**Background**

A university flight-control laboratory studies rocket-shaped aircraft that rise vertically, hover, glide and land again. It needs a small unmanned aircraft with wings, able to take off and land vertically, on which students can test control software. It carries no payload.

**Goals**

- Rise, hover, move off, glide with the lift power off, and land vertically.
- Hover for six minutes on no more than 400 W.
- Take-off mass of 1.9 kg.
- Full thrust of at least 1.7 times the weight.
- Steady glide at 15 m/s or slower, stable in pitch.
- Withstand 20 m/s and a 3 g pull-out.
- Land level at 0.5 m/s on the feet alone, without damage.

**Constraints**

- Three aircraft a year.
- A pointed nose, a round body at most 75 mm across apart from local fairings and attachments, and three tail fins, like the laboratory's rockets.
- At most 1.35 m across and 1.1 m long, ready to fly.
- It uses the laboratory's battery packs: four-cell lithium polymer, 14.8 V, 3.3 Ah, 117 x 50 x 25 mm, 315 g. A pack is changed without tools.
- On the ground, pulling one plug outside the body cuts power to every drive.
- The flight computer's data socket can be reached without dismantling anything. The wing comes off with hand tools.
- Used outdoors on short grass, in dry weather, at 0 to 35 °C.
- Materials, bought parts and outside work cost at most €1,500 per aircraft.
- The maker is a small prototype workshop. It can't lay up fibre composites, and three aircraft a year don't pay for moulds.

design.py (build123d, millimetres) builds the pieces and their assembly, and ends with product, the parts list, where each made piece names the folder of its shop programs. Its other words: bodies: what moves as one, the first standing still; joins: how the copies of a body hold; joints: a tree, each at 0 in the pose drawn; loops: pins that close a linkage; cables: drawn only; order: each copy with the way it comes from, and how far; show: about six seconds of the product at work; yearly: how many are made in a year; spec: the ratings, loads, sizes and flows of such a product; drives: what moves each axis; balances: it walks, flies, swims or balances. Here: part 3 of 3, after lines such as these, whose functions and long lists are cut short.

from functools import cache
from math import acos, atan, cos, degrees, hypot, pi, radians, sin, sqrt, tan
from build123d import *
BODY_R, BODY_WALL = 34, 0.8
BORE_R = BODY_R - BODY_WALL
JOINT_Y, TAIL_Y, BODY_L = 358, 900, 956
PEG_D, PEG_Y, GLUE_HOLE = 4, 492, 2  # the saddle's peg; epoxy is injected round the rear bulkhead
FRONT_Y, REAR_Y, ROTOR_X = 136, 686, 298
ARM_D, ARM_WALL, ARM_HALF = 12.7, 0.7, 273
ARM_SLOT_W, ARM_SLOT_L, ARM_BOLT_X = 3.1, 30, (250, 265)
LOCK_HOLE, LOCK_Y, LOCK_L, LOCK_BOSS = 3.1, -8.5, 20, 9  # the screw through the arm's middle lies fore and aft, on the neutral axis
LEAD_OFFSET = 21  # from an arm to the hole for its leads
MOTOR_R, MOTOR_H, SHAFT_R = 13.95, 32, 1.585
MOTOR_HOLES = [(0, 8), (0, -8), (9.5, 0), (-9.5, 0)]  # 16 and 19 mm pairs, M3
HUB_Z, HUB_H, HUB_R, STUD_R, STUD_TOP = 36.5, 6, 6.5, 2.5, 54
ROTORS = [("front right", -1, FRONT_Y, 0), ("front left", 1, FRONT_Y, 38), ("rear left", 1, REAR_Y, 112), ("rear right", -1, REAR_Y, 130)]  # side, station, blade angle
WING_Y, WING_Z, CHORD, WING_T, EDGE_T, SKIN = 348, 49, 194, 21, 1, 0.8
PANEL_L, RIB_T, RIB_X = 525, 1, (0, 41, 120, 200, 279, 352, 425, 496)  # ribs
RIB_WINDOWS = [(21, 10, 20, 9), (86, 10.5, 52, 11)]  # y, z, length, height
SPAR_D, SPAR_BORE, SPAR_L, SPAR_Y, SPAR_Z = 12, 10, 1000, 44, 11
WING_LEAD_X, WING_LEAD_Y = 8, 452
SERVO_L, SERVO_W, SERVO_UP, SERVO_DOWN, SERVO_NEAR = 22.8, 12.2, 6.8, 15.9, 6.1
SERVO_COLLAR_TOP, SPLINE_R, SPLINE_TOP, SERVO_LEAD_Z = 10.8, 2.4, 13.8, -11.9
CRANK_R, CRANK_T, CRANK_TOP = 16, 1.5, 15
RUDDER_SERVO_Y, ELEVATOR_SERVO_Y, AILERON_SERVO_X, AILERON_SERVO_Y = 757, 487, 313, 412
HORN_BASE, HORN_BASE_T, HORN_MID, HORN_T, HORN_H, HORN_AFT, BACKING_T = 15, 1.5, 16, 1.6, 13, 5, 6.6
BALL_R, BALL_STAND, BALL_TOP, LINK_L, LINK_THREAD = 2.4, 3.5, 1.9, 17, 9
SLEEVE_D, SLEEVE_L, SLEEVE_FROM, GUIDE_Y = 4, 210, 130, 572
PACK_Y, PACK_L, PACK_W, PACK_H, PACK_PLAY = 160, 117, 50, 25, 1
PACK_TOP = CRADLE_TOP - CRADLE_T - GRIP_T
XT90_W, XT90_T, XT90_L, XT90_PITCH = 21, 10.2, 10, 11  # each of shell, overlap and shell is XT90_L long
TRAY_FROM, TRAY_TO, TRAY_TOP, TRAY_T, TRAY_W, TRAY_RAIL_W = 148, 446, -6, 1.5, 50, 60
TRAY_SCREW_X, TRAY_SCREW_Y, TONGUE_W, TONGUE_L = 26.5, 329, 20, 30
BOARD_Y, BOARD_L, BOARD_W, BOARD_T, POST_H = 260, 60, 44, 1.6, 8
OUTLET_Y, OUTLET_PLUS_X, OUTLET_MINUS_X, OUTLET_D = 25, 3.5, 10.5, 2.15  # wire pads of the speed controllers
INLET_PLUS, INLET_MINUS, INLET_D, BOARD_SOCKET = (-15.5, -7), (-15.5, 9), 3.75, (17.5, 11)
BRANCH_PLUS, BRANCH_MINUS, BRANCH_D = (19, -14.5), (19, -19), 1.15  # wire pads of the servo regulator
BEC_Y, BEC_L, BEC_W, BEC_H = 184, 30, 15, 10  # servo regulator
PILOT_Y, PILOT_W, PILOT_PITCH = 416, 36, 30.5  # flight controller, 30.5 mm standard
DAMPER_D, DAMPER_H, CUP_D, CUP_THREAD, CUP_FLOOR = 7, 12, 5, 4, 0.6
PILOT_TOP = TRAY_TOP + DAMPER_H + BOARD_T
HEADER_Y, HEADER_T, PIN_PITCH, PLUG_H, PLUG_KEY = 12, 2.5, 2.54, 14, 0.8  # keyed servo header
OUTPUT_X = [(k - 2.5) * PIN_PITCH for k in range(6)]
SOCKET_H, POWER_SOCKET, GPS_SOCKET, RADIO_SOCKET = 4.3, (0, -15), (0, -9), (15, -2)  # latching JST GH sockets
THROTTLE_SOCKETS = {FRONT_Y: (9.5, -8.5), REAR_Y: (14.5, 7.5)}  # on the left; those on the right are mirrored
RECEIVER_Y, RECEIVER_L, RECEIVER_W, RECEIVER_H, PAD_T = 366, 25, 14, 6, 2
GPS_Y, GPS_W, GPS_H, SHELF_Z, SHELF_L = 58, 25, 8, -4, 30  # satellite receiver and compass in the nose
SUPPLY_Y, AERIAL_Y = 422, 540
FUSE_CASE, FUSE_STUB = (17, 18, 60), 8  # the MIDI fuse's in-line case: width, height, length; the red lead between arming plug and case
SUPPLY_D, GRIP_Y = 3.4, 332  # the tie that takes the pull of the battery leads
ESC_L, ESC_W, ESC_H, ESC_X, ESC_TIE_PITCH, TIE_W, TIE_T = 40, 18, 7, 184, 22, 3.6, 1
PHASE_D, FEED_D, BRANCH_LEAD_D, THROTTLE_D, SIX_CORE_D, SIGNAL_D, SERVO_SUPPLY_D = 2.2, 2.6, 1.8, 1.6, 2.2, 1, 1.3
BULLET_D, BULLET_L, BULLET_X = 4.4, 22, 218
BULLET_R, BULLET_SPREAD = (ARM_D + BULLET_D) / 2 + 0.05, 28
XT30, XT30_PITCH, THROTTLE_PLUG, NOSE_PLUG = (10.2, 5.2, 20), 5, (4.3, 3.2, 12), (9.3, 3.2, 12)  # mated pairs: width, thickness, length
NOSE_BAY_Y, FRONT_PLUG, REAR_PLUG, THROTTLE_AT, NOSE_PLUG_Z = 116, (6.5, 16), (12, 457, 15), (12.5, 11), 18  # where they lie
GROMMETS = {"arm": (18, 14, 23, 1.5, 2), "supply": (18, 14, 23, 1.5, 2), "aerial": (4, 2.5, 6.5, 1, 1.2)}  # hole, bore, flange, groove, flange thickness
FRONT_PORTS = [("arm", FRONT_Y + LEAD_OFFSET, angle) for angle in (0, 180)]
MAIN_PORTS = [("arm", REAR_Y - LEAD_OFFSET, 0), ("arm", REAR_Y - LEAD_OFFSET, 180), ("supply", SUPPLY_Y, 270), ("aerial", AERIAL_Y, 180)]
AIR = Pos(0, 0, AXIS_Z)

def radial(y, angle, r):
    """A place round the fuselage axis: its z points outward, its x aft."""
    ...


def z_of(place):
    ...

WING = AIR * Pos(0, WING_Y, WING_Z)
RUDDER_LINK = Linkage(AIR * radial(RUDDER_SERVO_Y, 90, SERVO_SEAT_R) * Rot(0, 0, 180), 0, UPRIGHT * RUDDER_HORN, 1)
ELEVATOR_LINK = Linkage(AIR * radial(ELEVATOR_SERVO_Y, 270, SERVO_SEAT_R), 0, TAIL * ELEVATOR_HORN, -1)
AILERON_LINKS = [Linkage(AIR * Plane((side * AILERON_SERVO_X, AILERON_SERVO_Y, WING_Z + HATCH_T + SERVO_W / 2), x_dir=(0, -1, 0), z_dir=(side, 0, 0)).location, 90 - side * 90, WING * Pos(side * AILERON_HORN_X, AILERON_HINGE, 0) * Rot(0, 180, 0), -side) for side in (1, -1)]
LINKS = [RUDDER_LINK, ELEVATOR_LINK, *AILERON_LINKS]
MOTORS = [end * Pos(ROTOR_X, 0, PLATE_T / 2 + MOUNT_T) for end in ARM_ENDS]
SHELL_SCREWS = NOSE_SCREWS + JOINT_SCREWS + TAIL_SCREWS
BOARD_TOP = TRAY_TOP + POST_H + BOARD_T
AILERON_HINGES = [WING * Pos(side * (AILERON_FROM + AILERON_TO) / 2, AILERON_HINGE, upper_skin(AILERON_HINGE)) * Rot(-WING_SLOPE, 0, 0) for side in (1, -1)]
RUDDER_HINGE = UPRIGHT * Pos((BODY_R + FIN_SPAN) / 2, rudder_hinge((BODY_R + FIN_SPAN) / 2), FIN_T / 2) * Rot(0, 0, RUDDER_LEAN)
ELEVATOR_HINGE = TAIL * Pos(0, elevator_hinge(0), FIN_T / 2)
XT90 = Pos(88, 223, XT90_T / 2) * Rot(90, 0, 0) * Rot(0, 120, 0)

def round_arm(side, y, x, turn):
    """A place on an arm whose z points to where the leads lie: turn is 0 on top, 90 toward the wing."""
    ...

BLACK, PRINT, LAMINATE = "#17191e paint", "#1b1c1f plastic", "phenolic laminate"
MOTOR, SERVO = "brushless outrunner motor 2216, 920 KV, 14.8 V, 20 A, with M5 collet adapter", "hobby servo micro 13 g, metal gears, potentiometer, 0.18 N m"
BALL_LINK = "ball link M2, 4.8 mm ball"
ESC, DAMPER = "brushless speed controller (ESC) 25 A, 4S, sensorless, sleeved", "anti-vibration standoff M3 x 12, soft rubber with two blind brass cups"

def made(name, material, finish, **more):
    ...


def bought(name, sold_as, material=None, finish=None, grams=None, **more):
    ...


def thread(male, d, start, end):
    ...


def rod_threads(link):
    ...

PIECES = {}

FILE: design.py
for entry in [
    *[made(name, LAMINATE, BLACK) for name in ("Main tube", "Front tube", "Foot", "Fin", "Rudder", "Stabiliser", "Elevator left", "Elevator right")],
    *[made(name, "PA12", BLACK) for name in ("Nose cone", "Tail cone", "Wing panel left", "Wing panel right", "Winglet left", "Winglet right", "Aileron left", "Aileron right")],
    *[made(name, "PA12", PRINT) for name in ("Coupler", "Fin ring", "Wing saddle", "Arm bulkhead", "Arm collar", "Arm plug", "Servo hatch left", "Servo hatch right", "Servo frame", "Battery cradle", "Foot seat", "Foot liner")],
    *[made(name, "PA12", "white plastic") for name in ("Horn", "Horn backing", "Rod guide")],
    made("Arm", "aluminium 6061-T6", "black anodised"),
    made("Motor plate", "aluminium 6061-T6", "black anodised"),
    *[made(name, LAMINATE, "#a89a62 plastic") for name in ("Tray", "Tray rib")],
    made("Power board", "FR4", "#1d6b36 plastic"),
    made("Rudder pushrod", "stainless steel 304", "stainless steel", threads=rod_threads(RUDDER_LINK)),
    made("Elevator pushrod", "stainless steel 304", "stainless steel", threads=rod_threads(ELEVATOR_LINK)),
    made("Aileron pushrod", "stainless steel 304", "stainless steel", threads=rod_threads(AILERON_LINKS[0])),
    made("Elevator joiner", "stainless steel 304", "stainless steel"),
    made("Rod sleeve", "PA6", "#c8321e plastic"),
    *[made(f"{name} hinge strip", "fabric", "#202226 fabric", flexible=True) for name in ("Rudder", "Elevator", "Aileron")],
    made("Foam pad", "foam", "black foam"),
    made("Grip pad", "rubber EPDM", "black rubber"),
    bought("Spar", "carbon fibre tube 12 x 10 x 1000", "carbon fibre", "black plastic", 53),
    bought("Cross mount", "motor cross mount 16 x 19 to 24 mm square", "aluminium", "black anodised", 3),
    bought("Motor base", MOTOR, "aluminium 7075", "#e8701a paint", 7, threads=[thread(False, 3, (x, y, 0), (x, y, 5)) for x, y in MOTOR_HOLES]),
    bought("Motor stator", MOTOR, "copper on silicon steel", "copper", 22),
    bought("Motor bearing", MOTOR, "bearing steel", "steel", 0.8),
    bought("Motor magnet ring", MOTOR, "steel", "#26262a paint", 17),
    bought("Motor bell cap", MOTOR, "aluminium 7075", "#e8701a paint", 4.5),
    bought("Motor shaft", MOTOR, "steel", "steel", 2.7),
    bought("Collet", MOTOR, "aluminium", "aluminium", 1.1, threads=[thread(True, 5, (0, 0, HUB_Z + 4), (0, 0, STUD_TOP))]),
    bought("Drive washer", MOTOR, "aluminium", "aluminium", 0.8),
    bought("Propeller front right", "multirotor propeller 9 x 4.7 CW", "PA6-GF30", "#39435c plastic", 9),
    bought("Propeller front left", "multirotor propeller 9 x 4.7 CCW", "PA6-GF30", "#39435c plastic", 9),
    bought("Propeller rear left", "multirotor propeller 9 x 4.7 CW, white", "PA6-GF30", "white plastic", 9),
    bought("Propeller rear right", "multirotor propeller 9 x 4.7 CCW, white", "PA6-GF30", "white plastic", 9),
    bought("Servo case", SERVO, "pa6, glass-filled", "black plastic", 12.7),
    bought("Servo output", SERVO, "brass", "brass", 0.7),
    bought("Servo arm", SERVO, "pom", "white plastic", 0.4),
    bought("Link ball", BALL_LINK, "brass", "nickel", 0.4),
    bought("Link socket", BALL_LINK, "PA6", "white plastic", 0.2, threads=[thread(False, 2, (LINK_L, 0, 0), (LINK_L - LINK_THREAD, 0, 0))]),
    bought("Battery", "lithium polymer battery 4S 14.8 V 3.3 Ah 35C", "lithium polymer", "#77766e plastic", 315),
    bought("Battery strap", "hook-and-loop battery strap 16 mm", "webbing", "#77766e fabric", 3, flexible=True),
    bought("Battery socket", "XT90 connector pair, 90 A", "PA6", "#e8b010 plastic", 6.5),
    bought("Arming plug", "XT90 connector pair, 90 A", "PA6", "#e8b010 plastic", 6.5),
    bought("Speed controller", ESC, "FR4", "black plastic", 12),
    bought("Rear speed controller", f"{ESC}, pale", "FR4", "#d8d4c0 plastic", 12),
    bought("Servo regulator", "switching regulator (UBEC) 2-6S to 5 V, 5 A, 10 A peak, two output leads, sleeved", "FR4", "#1f4fa8 plastic", 11),
    bought("Controller plug", "XT30 connector pair, 30 A, mated", "PA6", "#e8b010 plastic", 2),
    bought("Throttle plug", "wire-to-wire connector pair 1.25 mm, 2-pole, keyed, mated", "PA6", "white plastic", 0.2),
    bought("Nose plug", "wire-to-wire connector pair 1.25 mm, 6-pole, keyed, mated", "PA6", "white plastic", 0.4),
    bought("Flight controller", "flight controller 36 x 36, 5 V, with IMU, barometer and a separate servo rail", "FR4", "#20242c plastic", 9),
    bought("Receiver", "radio receiver 2.4 GHz, 5 V, serial output", "FR4", "black plastic", 3),
    bought("Satellite receiver", "GNSS receiver and compass module 25 x 25, 5 V", "FR4", "#b9a98c plastic", 14),
    bought("Signal plug", "servo plug 3-pole 2.54 mm, keyed, 3 A", "PA6", "black plastic", 0.3),
    bought("Motor plug", "bullet connectors 3.5 mm, 30 A, sleeved, set of three", "brass", "#e0283c plastic", 3),
    bought("Spacer", "brass hexagon spacer M3 x 8", "brass", "brass", 1.2, threads=[thread(False, 3, (0, 0, 0), (0, 0, POST_H))]),
    bought("Damper", DAMPER, "rubber", "black rubber", 0.3),
    bought("Damper cup", DAMPER, "brass", "brass", 0.5, threads=[thread(False, 3, (0, 0, 0), (0, 0, CUP_THREAD))]),
    *[bought(name, "cable tie 3.6 x 140, nylon", "PA6", "black plastic", 0.5, flexible=True) for name in ("Tray tie", "Supply tie", "Controller tie")],
    bought("Main fuse", "MIDI fuse 80 A, 32 V, in an insulated in-line holder, about 60 x 18 x 17", "PA6", "black plastic", 22),
    bought("Lead tie", "cable tie 3.6 x 140, nylon, white", "PA6", "white plastic", 0.5, flexible=True),
    bought("Lead tape", "insulating tape, wound", "PVC", "black plastic", 0.7, flexible=True),
    bought("Plug tape", "insulating tape, wound over the plugs", "PVC", "black plastic", 0.7, flexible=True),
    bought("Lead sleeve", "insulating tape, pale, wound", "PVC", "#d8d4c0 plastic", 0.9, flexible=True),
    *[bought(f"{kind.capitalize()} grommet", f"rubber grommet for a {hole} mm hole, {hole} x {bore}, {groove} mm panel", "rubber", "black rubber", round(flange ** 2 / 320, 2), flexible=True) for kind, (hole, bore, flange, groove, _) in GROMMETS.items()],
    *[bought(name, "INSERT M3x4") for name in ("Shell insert", "Clamp insert", "Tray insert")],
    bought("Hardpoint insert", "INSERT M4x6"),
    *[bought(name, f"ISO7380 M3x{length}", finish="blackened steel") for name, length in (("Shell screw", 6), ("Clamp screw", 12), ("Arm screw", LOCK_L), ("Cross bolt", 20), ("Foot bolt", 20))],
    *[bought(name, "ISO7380 M3x5") for name in ("Mount screw, thread lock", "Tray screw", "Post screw")],
    bought("Saddle bolt", "ISO7380 M4x10", finish="blackened steel"),
    bought("Motor screw, thread lock", "ISO10642 M3x6"),
    bought("Link screw", "ISO4762 M2x10"),
    *[bought(name, "ISO4032 M2") for name in ("Link nut, thread lock", "Jam nut")],
    *[bought(name, "TAPPING 2.2x6.5") for name in ("Hatch screw", "Aileron horn screw")],
    bought("Servo screw", "TAPPING 2x8"),
    bought("Tail horn screw", "TAPPING 2.2x9.5"),
    *[bought(name, "ISO10511 M3", finish="blackened steel") for name in ("Cross nut", "Foot nut")],
    bought("Hub nut", "ISO7040 M5"),
    bought("Hub washer", "ISO7089 M5"),
]:
    PIECES.update(entry)


def copies(name, numbers):
    return [f"{name}-{n}" for n in (range(1, numbers + 1) if isinstance(numbers, int) else numbers)]


def share(name, k, each):
    """The copies that belong to the k-th rotor or linkage."""
    return copies(name, range(each * (k - 1) + 1, each * k + 1))


def horn_screws(k):
    return share("Tail horn screw", k, 2) if k <= 2 else share("Aileron horn screw", k - 2, 2)


def put(names, way, travel=30):
    return {"put": [names] if isinstance(names, str) else names, "from": [round(v, 4) for v in way], "travel": travel}


def each_along(names, places, travel=15):
    return [put(name, z_of(place), travel) for name, place in zip(names, places)]


def into_window(name, inward, end):
    """A servo frame goes along the tube, then out into its window."""
    return {"put": [name], "path": [[2 * v for v in inward], [170 * v for v in end]]}


def wound(*names):
    return {"put": list(names), "in_place": "wound"}


UP, DOWN, FORE, AFT, LEFT, RIGHT = (0, 0, 1), (0, 0, -1), (0, -1, 0), (0, 1, 0), (1, 0, 0), (-1, 0, 0)
PORTS = FRONT_PORTS + MAIN_PORTS
GROMMET_COPIES = [*copies("Arm grommet", 4), "Supply grommet-1", "Aerial grommet-1"]
ESC_COPIES, TIE_COPIES = [*copies("Speed controller", 2), *copies("Rear speed controller", 2)], ["Lead tie-1", *copies("Controller tie", 7)]
SURFACES = [  # name, hinge, range each way, hinge strip, pushrod, what swings
    ("rudder", RUDDER_HINGE, 25, "Rudder hinge strip-1", ["Rudder pushrod-1"], ["Rudder-1", "Horn backing-1"]),
    ("elevator", ELEVATOR_HINGE, 20, "Elevator hinge strip-1", ["Elevator pushrod-1", "Rod sleeve-1"], ["Elevator left-1", "Elevator right-1", "Elevator joiner-1", "Horn backing-2"]),
    ("left aileron", AILERON_HINGES[0], 20, "Aileron hinge strip-1", ["Aileron pushrod-1"], ["Aileron left-1"]),
    ("right aileron", AILERON_HINGES[1], 20, "Aileron hinge strip-2", ["Aileron pushrod-2"], ["Aileron right-1"]),
]
BODIES, JOINTS, LOOPS, DRIVES = {"airframe": ["Main tube-1"]}, [], [], []

# Every machine screw without a lock nut gets medium thread lock.
JOINS = [
    *[[name, "Main tube-1", "glue"] for name in ("Coupler-1", "Fin ring-1", "Wing saddle-1", "Arm bulkhead-2", "Servo frame-1", "Servo frame-2", "Rod guide-1")],
    *[[name, "Front tube-1", "glue"] for name in ("Arm bulkhead-1", "Arm collar-1", "Battery cradle-1")],
    *[[name, host, "glue"] for name in ("Fin-1", "Stabiliser-1", "Stabiliser-2") for host in ("Fin ring-1", "Main tube-1")],  # the epoxy fillet along each root isn't drawn
    *[[f"Arm-{k}", f"Arm bulkhead-{k}", "clamp"] for k in (1, 2)],
    *[[name, f"Arm-{k}", "glue"] for k in (1, 2) for name in share("Arm plug", k, 2)],
    *[[name, "Front tube-1" if port in FRONT_PORTS else "Main tube-1", "snap"] for name, port in zip(GROMMET_COPIES, PORTS)],
    *[[name, host, "press"] for name, host in zip(copies("Shell insert", 13), ["Nose cone-1"] * 3 + ["Coupler-1"] * 8 + ["Tail cone-1"] * 2)],
    *[[name, f"Arm bulkhead-{k}", "press"] for k in (1, 2) for name in share("Clamp insert", k, 3)],
    *[[name, "Coupler-1", "press"] for name in copies("Tray insert", 4)],
    *[["Rudder hinge strip-1", name, "glue"] for name in ("Fin-1", "Rudder-1")],
    *[["Elevator hinge strip-1", name, "glue"] for name in ("Stabiliser-1", "Stabiliser-2", "Elevator left-1", "Elevator right-1")],
    ["Rod sleeve-1", "Elevator pushrod-1", "glue"], ["Foam pad-1", "Tray-1", "glue"], ["Receiver-1", "Foam pad-1", "glue"],
    ["Foam pad-2", "Nose cone-1", "glue"], ["Satellite receiver-1", "Foam pad-2", "glue"],
    *[[name, host, "tie"] for name in copies("Battery strap", 2) for host in ("Battery-1", "Battery cradle-1")],
    *[[name, "Battery cradle-1", "glue"] for name in copies("Grip pad", 2)],
    *[[name, "Tray-1", "glue"] for name in copies("Tray rib", 2)],
    *[["Tray tie-1", host, "tie"] for host in ("Tray-1", "Servo regulator-1")],
    *[[name, host, "tie"] for n, name in enumerate(TIE_COPIES) for host in (ESC_COPIES[n // 2], f"Arm-{n // 4 + 1}")],
    *[[name, "Flight controller-1", "press"] for name in copies("Signal plug", 6)],
    ["Supply tie-1", "Tray-1", "tie"], ["Lead tape-1", "Arm-1", "glue"], ["Plug tape-1", "Arm-1", "glue"],
    *[[name, "Arm-2", "glue"] for name in copies("Lead sleeve", 2)],
]
for k, side in enumerate(("left", "right"), 1):
    panel = f"Wing panel {side}-1"
    JOINS += [["Spar-1", panel, "glue"], [f"Winglet {side}-1", panel, "glue"], [f"Aileron hinge strip-{k}", panel, "glue"], [f"Aileron hinge strip-{k}", f"Aileron {side}-1", "glue"], ["Elevator joiner-1", f"Elevator {side}-1", "glue"], *[[name, panel, "press"] for name in share("Hardpoint insert", k, 2)]]

for k, ((name, *_), motor) in enumerate(zip(ROTORS, MOTORS), 1):
    rotor = f"{name} rotor"
    BODIES[rotor] = [*[f"{piece}-{k}" for piece in ("Motor magnet ring", "Motor bell cap", "Motor shaft", "Collet", "Drive washer", "Hub washer", "Hub nut")], f"Propeller {name}-1"]
    JOINTS.append({"name": rotor, "type": "hinge", "on": "airframe", "moves": rotor, "at": motor.position, "axis": UP})
    DRIVES.append({"joint": rotor, "by": [f"Motor stator-{k}", f"Motor magnet ring-{k}"], "rated": 0.12, "peak": 0.2, "speed": 13300 * 6})  # unloaded; 10,200 rpm and 10.6 N with the propeller

for k, ((name, hinge, swing, strip, rod, swings), link) in enumerate(zip(SURFACES, LINKS), 1):
    crank_end, horn_end = ([f"{piece}-{n}" for piece in ("Link ball", "Link screw", "Link nut, thread lock")] for n in (2 * k - 1, 2 * k))
    BODIES[name] = [*swings, f"Horn-{k}", *horn_screws(k), *horn_end]
    BODIES[f"{name} servo"] = [f"Servo output-{k}", f"Servo arm-{k}", *crank_end]
    BODIES[f"{name} rod"] = [*rod, *share("Link socket", k, 2), *share("Jam nut", k, 2)]
    JOINTS += [
        {"name": name, "type": "hinge", "on": "airframe", "moves": name, "at": hinge.position, "axis": Plane(hinge).x_dir, "range": [-swing, swing], "flexes": strip},
        {"name": f"{name} servo", "type": "hinge", "on": "airframe", "moves": f"{name} servo", "at": link.servo.position, "axis": z_of(link.servo)},
        {"name": f"{name} rod", "type": "ball", "on": f"{name} servo", "moves": f"{name} rod", "at": link.balls[0].position, "axis": z_of(link.balls[0])},
    ]
    LOOPS.append({"between": [f"{name} rod", name], "type": "ball", "at": link.balls[1].position})
    lever = ((link.horn.position - hinge.position).cross(Plane(hinge).x_dir).length + HORN_H) / CRANK_R  # the range is set in the flight controller
    DRIVES.append({"joint": name, "by": [f"Servo case-{k}", f"Servo output-{k}"], "rated": round(0.06 * lever, 3), "peak": round(0.18 * lever, 3), "speed": round(600 / lever, -1)})


# ---------------------------------------------------------------- order of assembly

def shell_fasteners(name, numbers):
    return each_along(copies(name, numbers), [radial(*SHELL_SCREWS[n - 1], 0) for n in numbers])


def grommet_steps(numbers, way=1):
    return [put(GROMMET_COPIES[n], z_of(radial(*PORTS[n][1:], 0)) * way, 12) for n in numbers]


def bulkhead_group(k):
    lock, *clamps = share("Clamp insert", k, 3)
    return {"group": f"bulkhead {k}", "steps": [{"put": [f"Arm bulkhead-{k}"]}, put(lock, (AFT, FORE)[k - 1]), put(clamps, UP, 40)]}


def arm_steps(k):
    return [put(f"Arm-{k}", LEFT, 2 * ARM_HALF), put(f"Arm screw-{k}", *((FORE, 55), (AFT, 240))[k - 1]), put(share("Clamp screw", k, 2), DOWN, 55)]


def servo_steps(k, way):
    return [put([f"Servo {part}-{k}" for part in ("case", "output", "arm")], way, 40), put(share("Servo screw", k, 2), z_of(LINKS[k - 1].servo))]


def horn_steps(k):
    out = z_of(LINKS[k - 1].horn)
    return [put(f"Horn-{k}", out), *[put(f"Horn backing-{k}", -out)] * (k <= 2), put(horn_screws(k), out)]


def rod_steps(k):
    link, (name, *_, rod, _) = LINKS[k - 1], SURFACES[k - 1]
    ends = [put(names, way) for n, way in ((2 * k - 1, -link.way), (2 * k, link.way)) for names in (f"Jam nut-{n}", [f"Link socket-{n}", f"Link ball-{n}"])]
    return [
        {"group": f"{name} rod", "steps": [{"put": rod[:1]}, *[put(sleeve, link.way, link.length) for sleeve in rod[1:]], *ends]},
        put(f"@{name} rod", LEFT if link is RUDDER_LINK else DOWN, 12),
        *each_along(share("Link screw", k, 2), link.balls), *each_along(share("Link nut, thread lock", k, 2), link.nuts, 5),
    ]


def rotor_steps(k):
    name, side, *_ = ROTORS[k - 1]
    motor = [f"Motor {part}-{k}" for part in ("base", "stator", "magnet ring", "bell cap", "shaft")] + [*share("Motor bearing", k, 2), f"Collet-{k}", f"Drive washer-{k}"]
    return [
        put(f"Arm plug-{k}", (side, 0, 0), 40), put(f"Motor plate-{k}", (side, 0, 0), 40), put(share("Cross bolt", k, 2), UP), put(share("Cross nut", k, 2), DOWN),
        put(share("Foot bolt", k, 2), UP), put(f"Foot seat-{k}", DOWN), put(f"Foot-{k}", DOWN), put(f"Foot liner-{k}", DOWN, 12), put(share("Foot nut", k, 2), DOWN, 12),
        {"group": f"{name} motor", "steps": [{"put": motor}, put(f"Cross mount-{k}", DOWN), put(share("Motor screw, thread lock", k, 4), DOWN)]},
        put(f"@{name} motor", UP), put(share("Mount screw, thread lock", k, 4), UP, 40),
    ]


def wing_steps(k, side, way):
    return [
        put(f"Wing panel {side}-1", way, PANEL_L), put(f"Winglet {side}-1", way), put(share("Hardpoint insert", k, 2), DOWN),
        put(f"Aileron {side}-1", AFT, 60), put(f"Aileron hinge strip-{k}", UP), *horn_steps(k + 2),
        {"group": f"{side} hatch", "steps": [{"put": [f"Servo hatch {side}-1"]}, *servo_steps(k + 2, UP)]},
        put(f"@{side} hatch", DOWN), put(share("Hatch screw", k, 2), DOWN), *rod_steps(k + 2),
    ]


# Leads are laid and plugged as their pieces go in. The battery leads are threaded in through the belly before they are fixed to the tray;
# the speed controllers' plugs pass the collar and the grommets, and are mated in the open nose and under the wing.
# Service: battery, fuse, USB socket, motors, servos and clamp screws from outside; flight controller and rear plugs with the wing off;
# the rear arm screw with the tail cone off, by a long driver beside the elevator joiner;
# front plugs and front arm screw with the nose off; power board and servo regulator with these plugs parted and the front tube drawn off.
ORDER = [
    {"put": ["Main tube-1"]},
    into_window("Servo frame-2", UP, FORE), bulkhead_group(2), put("@bulkhead 2", AFT, 240), *arm_steps(2),
    into_window("Servo frame-1", DOWN, AFT), put("Fin ring-1", AFT, 60),
    {"group": "coupler", "steps": [{"put": ["Coupler-1"]}, *shell_fasteners("Shell insert", range(4, 12)), put(copies("Tray insert", 4), UP)]},
    put("@coupler", FORE, 100), put("Wing saddle-1", UP, 40), put("Rod guide-1", DOWN), *grommet_steps(range(2, 6)),
    put("Fin-1", UP), put("Stabiliser-1", LEFT), put("Stabiliser-2", RIGHT),
    put("Rudder-1", AFT, 60), put("Rudder hinge strip-1", RIGHT),
    {"group": "elevator", "steps": [{"put": ["Elevator joiner-1"]}, put(["Elevator left-1", "Elevator right-1"], DOWN)]},
    put("@elevator", AFT, 60), put("Elevator hinge strip-1", UP, 10), *horn_steps(1), *horn_steps(2),
    {"group": "tail cone", "steps": [{"put": ["Tail cone-1"]}, *shell_fasteners("Shell insert", (12, 13))]},
    put("@tail cone", AFT, 80), *shell_fasteners("Shell screw", (12, 13)),
    *servo_steps(1, UP), *servo_steps(2, DOWN), *rod_steps(1), *rod_steps(2),
    {"group": "tray", "steps": [
        {"put": ["Tray-1"]}, put(copies("Tray rib", 2), UP),
        put([*copies("Spacer", 4), *copies("Damper", 4), *copies("Damper cup", 8)], UP), put(copies("Post screw", 8), DOWN),
        put(["Power board-1", "Flight controller-1"], UP), put(copies("Post screw", range(9, 17)), UP),
        put("Servo regulator-1", UP), wound("Tray tie-1"), put("Foam pad-1", UP), put("Receiver-1", UP),
        wound("Supply tie-1")]},
    put("@tray", FORE, 130), put(copies("Tray screw", 4), UP, 50),
    {"group": "front", "steps": [
        {"put": ["Front tube-1"]}, bulkhead_group(1), put("@bulkhead 1", FORE, 50), put("Arm collar-1", FORE, 70), *grommet_steps((0, 1), -1),
        *arm_steps(1), {"group": "cradle", "steps": [{"put": ["Battery cradle-1"]}, {"put": copies("Grip pad", 2), "path": [[0, 0, -3], [-60, 0, 0]]}]}, put("@cradle", DOWN)]},
    put("@front", FORE, 220), *shell_fasteners("Shell screw", range(4, 12)),
    *[step for k in (1, 2, 3, 4) for step in rotor_steps(k)],
    put(ESC_COPIES, UP), wound(*TIE_COPIES), put(copies("Motor plug", 4), UP), wound("Lead tape-1", "Plug tape-1", *copies("Lead sleeve", 2)),
    put([*copies("Controller plug", 2), *copies("Throttle plug", 2), "Nose plug-1"], FORE), put(copies("Controller plug", (3, 4)), UP, 50),
    {"group": "nose", "steps": [{"put": ["Nose cone-1"]}, put("Foam pad-2", AFT, 90), put("Satellite receiver-1", AFT, 90), *shell_fasteners("Shell insert", (1, 2, 3))]},
    put("@nose", FORE), *shell_fasteners("Shell screw", (1, 2, 3)),
    {"group": "wing", "steps": [{"put": ["Spar-1"]}, *wing_steps(1, "left", LEFT), *wing_steps(2, "right", RIGHT)]},
    put(copies("Signal plug", (1, 3, 5)), UP, 50), put(copies("Signal plug", (2, 4, 6)), UP, 50),
    put("@wing", UP, 40), put(copies("Saddle bolt", 4), DOWN),
    {"put": ["Battery-1"], "path": [[0, 0, -1], [-60, 0, 0]]}, wound(*copies("Battery strap", 2)),
    put([f"Propeller {name}-1" for name, *_ in ROTORS], UP), put(copies("Hub washer", 4), UP), put(copies("Hub nut", 4), UP),
    put(["Battery socket-1", "Arming plug-1", "Main fuse-1"], UP),
]


# ---------------------------------------------------------------- cables

def course(stops):
    """Stops are points, or (point, direction); a plain point takes its direction from its neighbours."""
    points = [Vector(stop[0] if len(stop) == 2 else stop) for stop in stops]
    ways = [Vector(stop[1]) if len(stop) == 2 else (points[k + 1] - points[k]).normalized() + (points[k] - points[k - 1]).normalized() for k, stop in enumerate(stops)]
    return [(point, way.normalized()) for point, way in zip(points, ways)]


def cable(d, colour, *stops):
    return {"d": d, "finish": f"{colour} rubber", "through": [["airframe", [round(v, 2) for v in point + AIR.position], [round(v, 3) for v in way]] for point, way in course(stops)]}


def flat_lead(colours, *stops, d=SIGNAL_D):
    """Cores side by side; at the last stop they lie fore and aft, like the pins of a plug."""
    path, sides = course(stops), [Vector(AFT) * d]
    for (_, after), (_, before) in zip(path[::-1], path[-2::-1]):
        sides.insert(0, sides[0] - (after + before) * sides[0].dot(before) / (1 + after.dot(before)))
    return [cable(d, colour, *[(point + side * (k - (len(colours) - 1) / 2), way) for (point, way), side in zip(path, sides)]) for k, colour in enumerate(colours)]


def spot(place, x=0, y=0, z=0):
    return tuple((place * Pos(x, y, z)).position - AIR.position)


def on_arm(side, y, x, turn, r):
    return spot(round_arm(side, y, x, turn), z=r)


def phase_lead(side, y, j):
    """One of a motor's three phases: from the speed controller through its bullet plug to the motor."""
    stops = [(x, BULLET_SPREAD, BULLET_R) for x in (ESC_X + ESC_L / 2, BULLET_X, BULLET_X + BULLET_L / 2)] + [(ARM_BOLT_X[0] + 4, 14, 9.6), (ROTOR_X - MOTOR_R, 15, 9)]
    return cable(PHASE_D, ("red", "black", "yellow")[j + 1], *[(on_arm(side, y, x, j * spread, r), (side, 0, 0)) for x, spread, r in stops])


def along_arm(side, y, j):
    """Out through the grommet and round the arm to the speed controller; j is -1 for the red lead, 0 for the black, 1 for the throttle lead."""
    out, inward = (side, 0, 0), 1 if y == FRONT_Y else -1
    port = [((side * x, y + inward * (LEAD_OFFSET - back), -2.8 * j), (side, -inward * lean, 0)) for x, back, lean in ((BORE_R - 1, 0, 0), (BODY_R + 8, 3, 0.6))]
    winding = [on_arm(side, y, x, turn + 25 * j, r) for x, turn, r in ((60, 100, 8.9), (76, 160, 8.3), (90, 230, 8), (104, 295, 7.9), (116, 342, 7.9))]
    return [*port, *winding, *[(on_arm(side, y, x, 22 * j, r), out) for x, r in ((125, 7.8), (ESC_X - ESC_L / 2, 7.9))]]


def through_plug(x, y, z, length, way):
    return [((x, y + k * way[1] * length / 2, z), way) for k in (-1, 0, 1)]


def turn_back(side, x, z, length, radius):
    """Forward through a plug in the nose, round a half circle, and aft again over the arm."""
    y, outer = NOSE_BAY_Y - length / 2, side * (x + 2 * radius)
    return [*through_plug(side * x, NOSE_BAY_Y, z, length, FORE), ((side * (x + radius), y - radius, z), (side, 0, 0)), ((outer, y, z), AFT), ((outer, FRONT_Y - 2, z), AFT)]


def feed_lead(side, y, plus):
    """From a pad of the power board through its XT30 plug to a speed controller."""
    x, end, j = side * (OUTLET_PLUS_X if plus else OUTLET_MINUS_X), -1 if y == FRONT_Y else 1, 1 if plus else -1
    pad, way = (x, BOARD_Y + end * OUTLET_Y, BOARD_TOP), (0, end, 0)
    stops = [(pad, UP), ((x, pad[1] + end * 9, BOARD_TOP + 9), way)]
    if y == FRONT_Y:
        z = FRONT_PLUG[1] + j * XT30_PITCH / 2
        stops += [((side * FRONT_PLUG[0], BEC_Y, z), FORE), *turn_back(side, FRONT_PLUG[0], z, XT30[2], 8), ((side * 22.5, FRONT_Y + 16.5, z - 6.5 - j / 2), (side * 0.2, 0.6, -0.75))]
    else:
        lane, pin = side * (22.4 - j * 1.4), side * (REAR_PLUG[0] - j * XT30_PITCH / 2)
        stops += [((lane, TRAY_SCREW_Y, 13), AFT), ((lane, JOINT_Y, 13), AFT), ((lane, PILOT_Y - 12, 15), AFT), ((lane, PILOT_Y + 10, 15), AFT), *through_plug(pin, *REAR_PLUG[1:], XT30[2], AFT), ((side * 19, REAR_Y - 40, 2.8 * plus), AFT)]
    return cable(FEED_D, "red" if plus else "black", *stops, *along_arm(side, y, -plus))


def on_pilot(socket, way):
    """Where a lead stands in its socket on the flight controller."""
    return (socket[0], PILOT_Y + socket[1], PILOT_TOP + SOCKET_H), way


def throttle_lead(side, y):
    x, ahead = THROTTLE_SOCKETS[y]
    start = on_pilot((side * x, ahead), UP)
    if y == FRONT_Y:
        stops = [((side * x, PILOT_Y + ahead - 11, 23), FORE), ((side * x, BOARD_Y, 23), FORE), ((side * THROTTLE_AT[0], BEC_Y + 16, 20), FORE), ((side * THROTTLE_AT[0], FRONT_Y + 14, THROTTLE_AT[1]), FORE), *turn_back(side, *THROTTLE_AT, THROTTLE_PLUG[2], 7), ((side * 26, FRONT_Y + 12, 3), (0, 0.6, -0.8))]
    else:
        stops = [((side * x, PILOT_Y + ahead + 9, 21), AFT), ((side * x, REAR_PLUG[1] + 20, 21), AFT), ((side * 24, GUIDE_Y, 7), (0, 1, -0.2)), ((side * 19, REAR_Y - 40, -2.8), AFT)]
    return cable(THROTTLE_D, "white", start, *stops, *along_arm(side, y, 1))


def to_output(n, way):
    """The last bend of a flat lead, down into its plug on the flight controller."""
    y, top = PILOT_Y + HEADER_Y, PILOT_TOP + HEADER_T + PLUG_H
    return ((OUTPUT_X[n], y - way[1] * 12, top + 5), way), ((OUTPUT_X[n], y - way[1] * 5, top + 5), way), ((OUTPUT_X[n], y, top), DOWN)


def servo_supply(n):
    """One of the regulator's two output leads, to the servo rail."""
    x, lane, y = OUTPUT_X[n] + 1, -17 + 3 * n, BEC_Y + BEC_L / 2
    return flat_lead(("red", "black"), ((x, y, 0), AFT), ((lane, y + 22, 7), (-0.2, 1, 0.6)), ((lane, BOARD_Y - 10, 18), AFT), ((lane + 3, JOINT_Y, 18), AFT), ((OUTPUT_X[n] - 6, PILOT_Y - 14, 27), (0.2, 1, 0.1)), *to_output(n, AFT)[1:], d=SERVO_SUPPLY_D)


def branch_lead(pad, colour, k):
    """From the power board's fused branch to the servo regulator."""
    x, y = pad[0], BOARD_Y + pad[1]
    return cable(BRANCH_LEAD_D, colour, ((x, y, BOARD_TOP), UP), ((x, y - 6 - 2 * k, BOARD_TOP + 6 + 2 * k), FORE), ((x - 3 - 2 * k, BEC_Y + 35, 5 + 2 * k), (-0.7, -1, -0.4)), ((5 - 2.5 * k, BEC_Y + BEC_L / 2, 0), FORE))


def aileron_lead(side, link):
    y, z, inboard, n = WING_Y + RIB_WINDOWS[1][0], WING_Z + 9, (-side, 0, 0), int(2.5 + side / 2)
    start = spot(link.servo, SERVO_NEAR, 0, SERVO_LEAD_Z)
    slack = [((side * x, WING_LEAD_Y - ahead, BODY_R + up), way) for x, ahead, up, way in ((12, 12, 8, FORE), (16, 50, 8, FORE), (9.5, 56.5, 8, inboard), (3, 50, 8, AFT), (2.5, -4, 8, AFT), (2.5, -10, 2, DOWN), (2.5, -4, -4, FORE))]  # a loop in the saddle, so that the wing lifts off before it is unplugged
    return flat_lead(SERVO_CORES, (start, FORE), ((start[0] - side * 4.8, start[1] - 4.8, start[2]), inboard), ((side * (RIB_X[4] + 2), y - 19, z), (-side, 0.6, 0)), ((side * RIB_X[3], y, z), inboard), ((side * 20, WING_LEAD_Y, z), inboard), ((side * WING_LEAD_X, WING_LEAD_Y, WING_Z), DOWN), *slack, *to_output(n, FORE)[1:])


def supply_leads(plus):
    """Battery to its socket; fuse or arming plug, in a loose loop, through the belly and the tie to the power board."""
    colour, j = ("red", 1) if plus else ("black", -1)
    along, y, x, z, pin = tuple(z_of(XT90)), PACK_Y + PACK_L - 8, j * SUPPLY_D / 2, TRAY_TOP - TRAY_T - SUPPLY_D / 2, -j * XT90_PITCH / 2
    pack_z = PACK_TOP - PACK_H / 2 + 2 * j
    inside = [((x, SUPPLY_Y, -BODY_R - 2), UP), ((x, SUPPLY_Y, 2 - BORE_R), UP), ((x, SUPPLY_Y - 13, -18), FORE), ((x, GRIP_Y + 4, z), FORE), ((x, GRIP_Y - 4, z), FORE)]
    fused = 2 * XT90_L + FUSE_STUB + FUSE_CASE[2]
    start = [(spot(XT90, pin, 0, fused), along)] if plus else [(spot(XT90, pin, 0, 2 * XT90_L), along), (spot(XT90, pin + 1.5, 0, fused + 9), along)]  # the black lead runs beside the fuse
    inlet, aside = (INLET_PLUS, 6) if plus else (INLET_MINUS, 3)
    ending = [((inlet[0] + aside, BOARD_Y + inlet[1] + 15, -13), (-aside / 10, -1, 0)), (at_inlet(inlet), UP)]
    return [
        cable(SUPPLY_D, colour, ((PACK_W / 2, y, pack_z), LEFT), ((PACK_W / 2 + 12, y - 9, pack_z - 2), (0.3, -1, -0.25)), (spot(XT90, pin, 0, -XT90_L), along)),
        cable(SUPPLY_D, colour, *start, *[((px + 2 * j * a, py + 2 * j * b, pz), (-b, a, rise)) for px, py, pz, a, b, rise in SUPPLY_LOOP], *inside, *ending),
    ]


def at_inlet(pad):
    return pad[0], BOARD_Y + pad[1], TRAY_TOP + POST_H


SERVO_CORES = ("orange", "red", "brown")
SUPPLY_LOOP = [(180, 299, -72, 0.98, 0.17, 0), (166, 316, -72, 0.34, 0.94, 0), (70, 350, -66, 0.31, 0.95, 0.08), (10, 402, -55, 0.9, 0.4, 0.15)]  # place, outward direction, rise; shortened so that it can't reach a propeller
NOSE_SLACK = [((-9, 81, -3), (-1, 0.4, -0.5)), ((-10, 87, -17), (0.6, 0.2, -1)), ((6, 89, -20), (1, 0, 0.4)), ((14, 88, -5), (-0.2, 0, 1)), ((3, 93, 14), (-0.5, 0.6, 0.7))]  # lets the nose come off before it is unplugged

# Rails
#   14.8 V: the 4S 3.3 Ah pack (115 A) > XT90 arming plug (90 A) > 80 A fuse in the red lead > 12 AWG silicone pair > power board (shunt, surge diode, 470 uF); about 30 A in hover, 82 A for seconds at full throttle
#   Like all flight packs it has no protection chip: the fuse takes a short circuit, and the flight controller lands at 14 V
#   5 V avionics, 0.5 A: 3 A step-down converter on the power board > six-core lead (2 A) with the voltage and current signals > flight controller > receiver, satellite receiver
#   5 V servos, 3.2 A with all four stalled: 4 A fuse on the power board > 20 AWG pair > 5 A servo regulator > two 22 AWG leads and plugs (3 A each) > the header's servo rail, which shares only ground with the avionics
# Loads
#   each motor (20 A peak): 25 A speed controller on its arm, fed by a 16 AWG pair through an XT30 plug (30 A), set by a two-core throttle lead from a latching socket; three 18 AWG phases with bullet plugs; no encoder or brake
#   rudder, elevator and aileron servos (0.8 A stalled, with their own potentiometers): keyed plugs on the header, three-core flat leads
#   receiver: three-core lead to the flight controller; its aerial leaves the tube on the right
#   satellite receiver and compass: six-core lead through the nose plug to the flight controller
# Stop: pulling the arming plug cuts every drive; in the air, the transmitter's kill switch and the failsafes do.
CABLES = [
    *supply_leads(True), *supply_leads(False),
    cable(SUPPLY_D, "red", *[(spot(XT90, -XT90_PITCH / 2, 0, 2 * XT90_L + out), tuple(z_of(XT90))) for out in (0, FUSE_STUB)]),  # arming plug to fuse
    *[feed_lead(side, y, plus) for _, side, y, _ in ROTORS for plus in (True, False)],
    *[throttle_lead(side, y) for _, side, y, _ in ROTORS],
    *[phase_lead(side, y, j) for _, side, y, _ in ROTORS for j in (-1, 0, 1)],
    branch_lead(BRANCH_PLUS, "red", 1), branch_lead(BRANCH_MINUS, "black", 0), *servo_supply(0), *servo_supply(1),
    *[core for side, link in zip((1, -1), AILERON_LINKS) for core in aileron_lead(side, link)],
    *flat_lead(SERVO_CORES, (spot(RUDDER_LINK.servo, SERVO_NEAR, 0, SERVO_LEAD_Z), FORE), ((0, REAR_Y, 20), FORE), ((OUTPUT_X[4], PEG_Y, 24), FORE), *to_output(4, FORE)),
    *flat_lead(SERVO_CORES, (spot(ELEVATOR_LINK.servo, SERVO_NEAR, 0, SERVO_LEAD_Z), AFT), ((3, ELEVATOR_SERVO_Y + 24, 3), UP), ((OUTPUT_X[5], PEG_Y, 22), (0, -1, 0.2)), *to_output(5, FORE)),
    cable(SIX_CORE_D, "grey", ((BOARD_SOCKET[0], BOARD_Y + BOARD_SOCKET[1], BOARD_TOP + SOCKET_H), UP), ((16, BOARD_Y + BOARD_SOCKET[1] + 10, 18), AFT), ((5, JOINT_Y, 17), AFT), ((0, PILOT_Y + POWER_SOCKET[1] - 7, 19), AFT), on_pilot(POWER_SOCKET, DOWN)),
    *flat_lead(SERVO_CORES, ((4, RECEIVER_Y + 8, TRAY_TOP + PAD_T + RECEIVER_H), UP), ((10, RECEIVER_Y + 22, 16), (0.3, 1, 0.2)), ((RADIO_SOCKET[0], PILOT_Y + RADIO_SOCKET[1] - 6, 18), AFT), on_pilot(RADIO_SOCKET, DOWN)),
    cable(SIX_CORE_D, "black", ((0, GPS_Y + GPS_W / 2, 0), AFT), *NOSE_SLACK, *through_plug(0, NOSE_BAY_Y, NOSE_PLUG_Z, NOSE_PLUG[2], AFT), ((0, BOARD_Y, 22), AFT), ((0, PILOT_Y + GPS_SOCKET[1] - 11, 23), AFT), on_pilot(GPS_SOCKET, DOWN)),
    cable(SIGNAL_D, "black", ((-4, RECEIVER_Y + RECEIVER_L / 2, 0), AFT), ((-4, AERIAL_Y - 25, 0), AFT), ((2 - BORE_R, AERIAL_Y, 0), RIGHT), ((-BODY_R - 32, AERIAL_Y, 0), RIGHT)),
]

SPIN = {f"{name} rotor": 1 if (side < 0) != (y == FRONT_Y) else -1 for name, side, y, _ in ROTORS}
product = {
    "name": "VTOL fixed-wing drone with four lift rotors",
    "yearly": 3,
    "pieces": PIECES,
    "bodies": BODIES,
    "joins": JOINS,
    "joints": JOINTS,
    "loops": LOOPS,
    "drives": DRIVES,
    "balances": True,
    "cables": CABLES,
    "order": ORDER,
    "show": [{"move": {**{rotor: way * turn for rotor, way in SPIN.items()}, **{name: part * swing for (name, _, swing, *_), part in zip(SURFACES, parts)}}, "seconds": 1.5, "steady": True} for turn, parts in ((720, (0, 0, 0, 0)), (2160, (1, 1, 1, -1)), (3960, (-1, -1, -1, 1)), (5760, (0, 0, 0, 0)))],
    # Loads: each rotor's full thrust, and each wing half's lift at 3 g.
    "spec": {"grams": 1900, "size": [1208, 958, None], "volts": 14.8, "watts": 400, "run_hours": 0.1, "use": "outdoor", "loads": [
        *[{"on": f"Motor plate-{k}", "newtons": 11, "way": UP, "at": motor.position} for k, motor in enumerate(MOTORS, 1)],
        *[{"on": f"Wing panel {name}-1", "newtons": 31, "way": UP, "at": (WING * Pos(side * RIB_X[4], SPAR_Y, 0)).position} for name, side in (("left", 1), ("right", -1))]]},
}
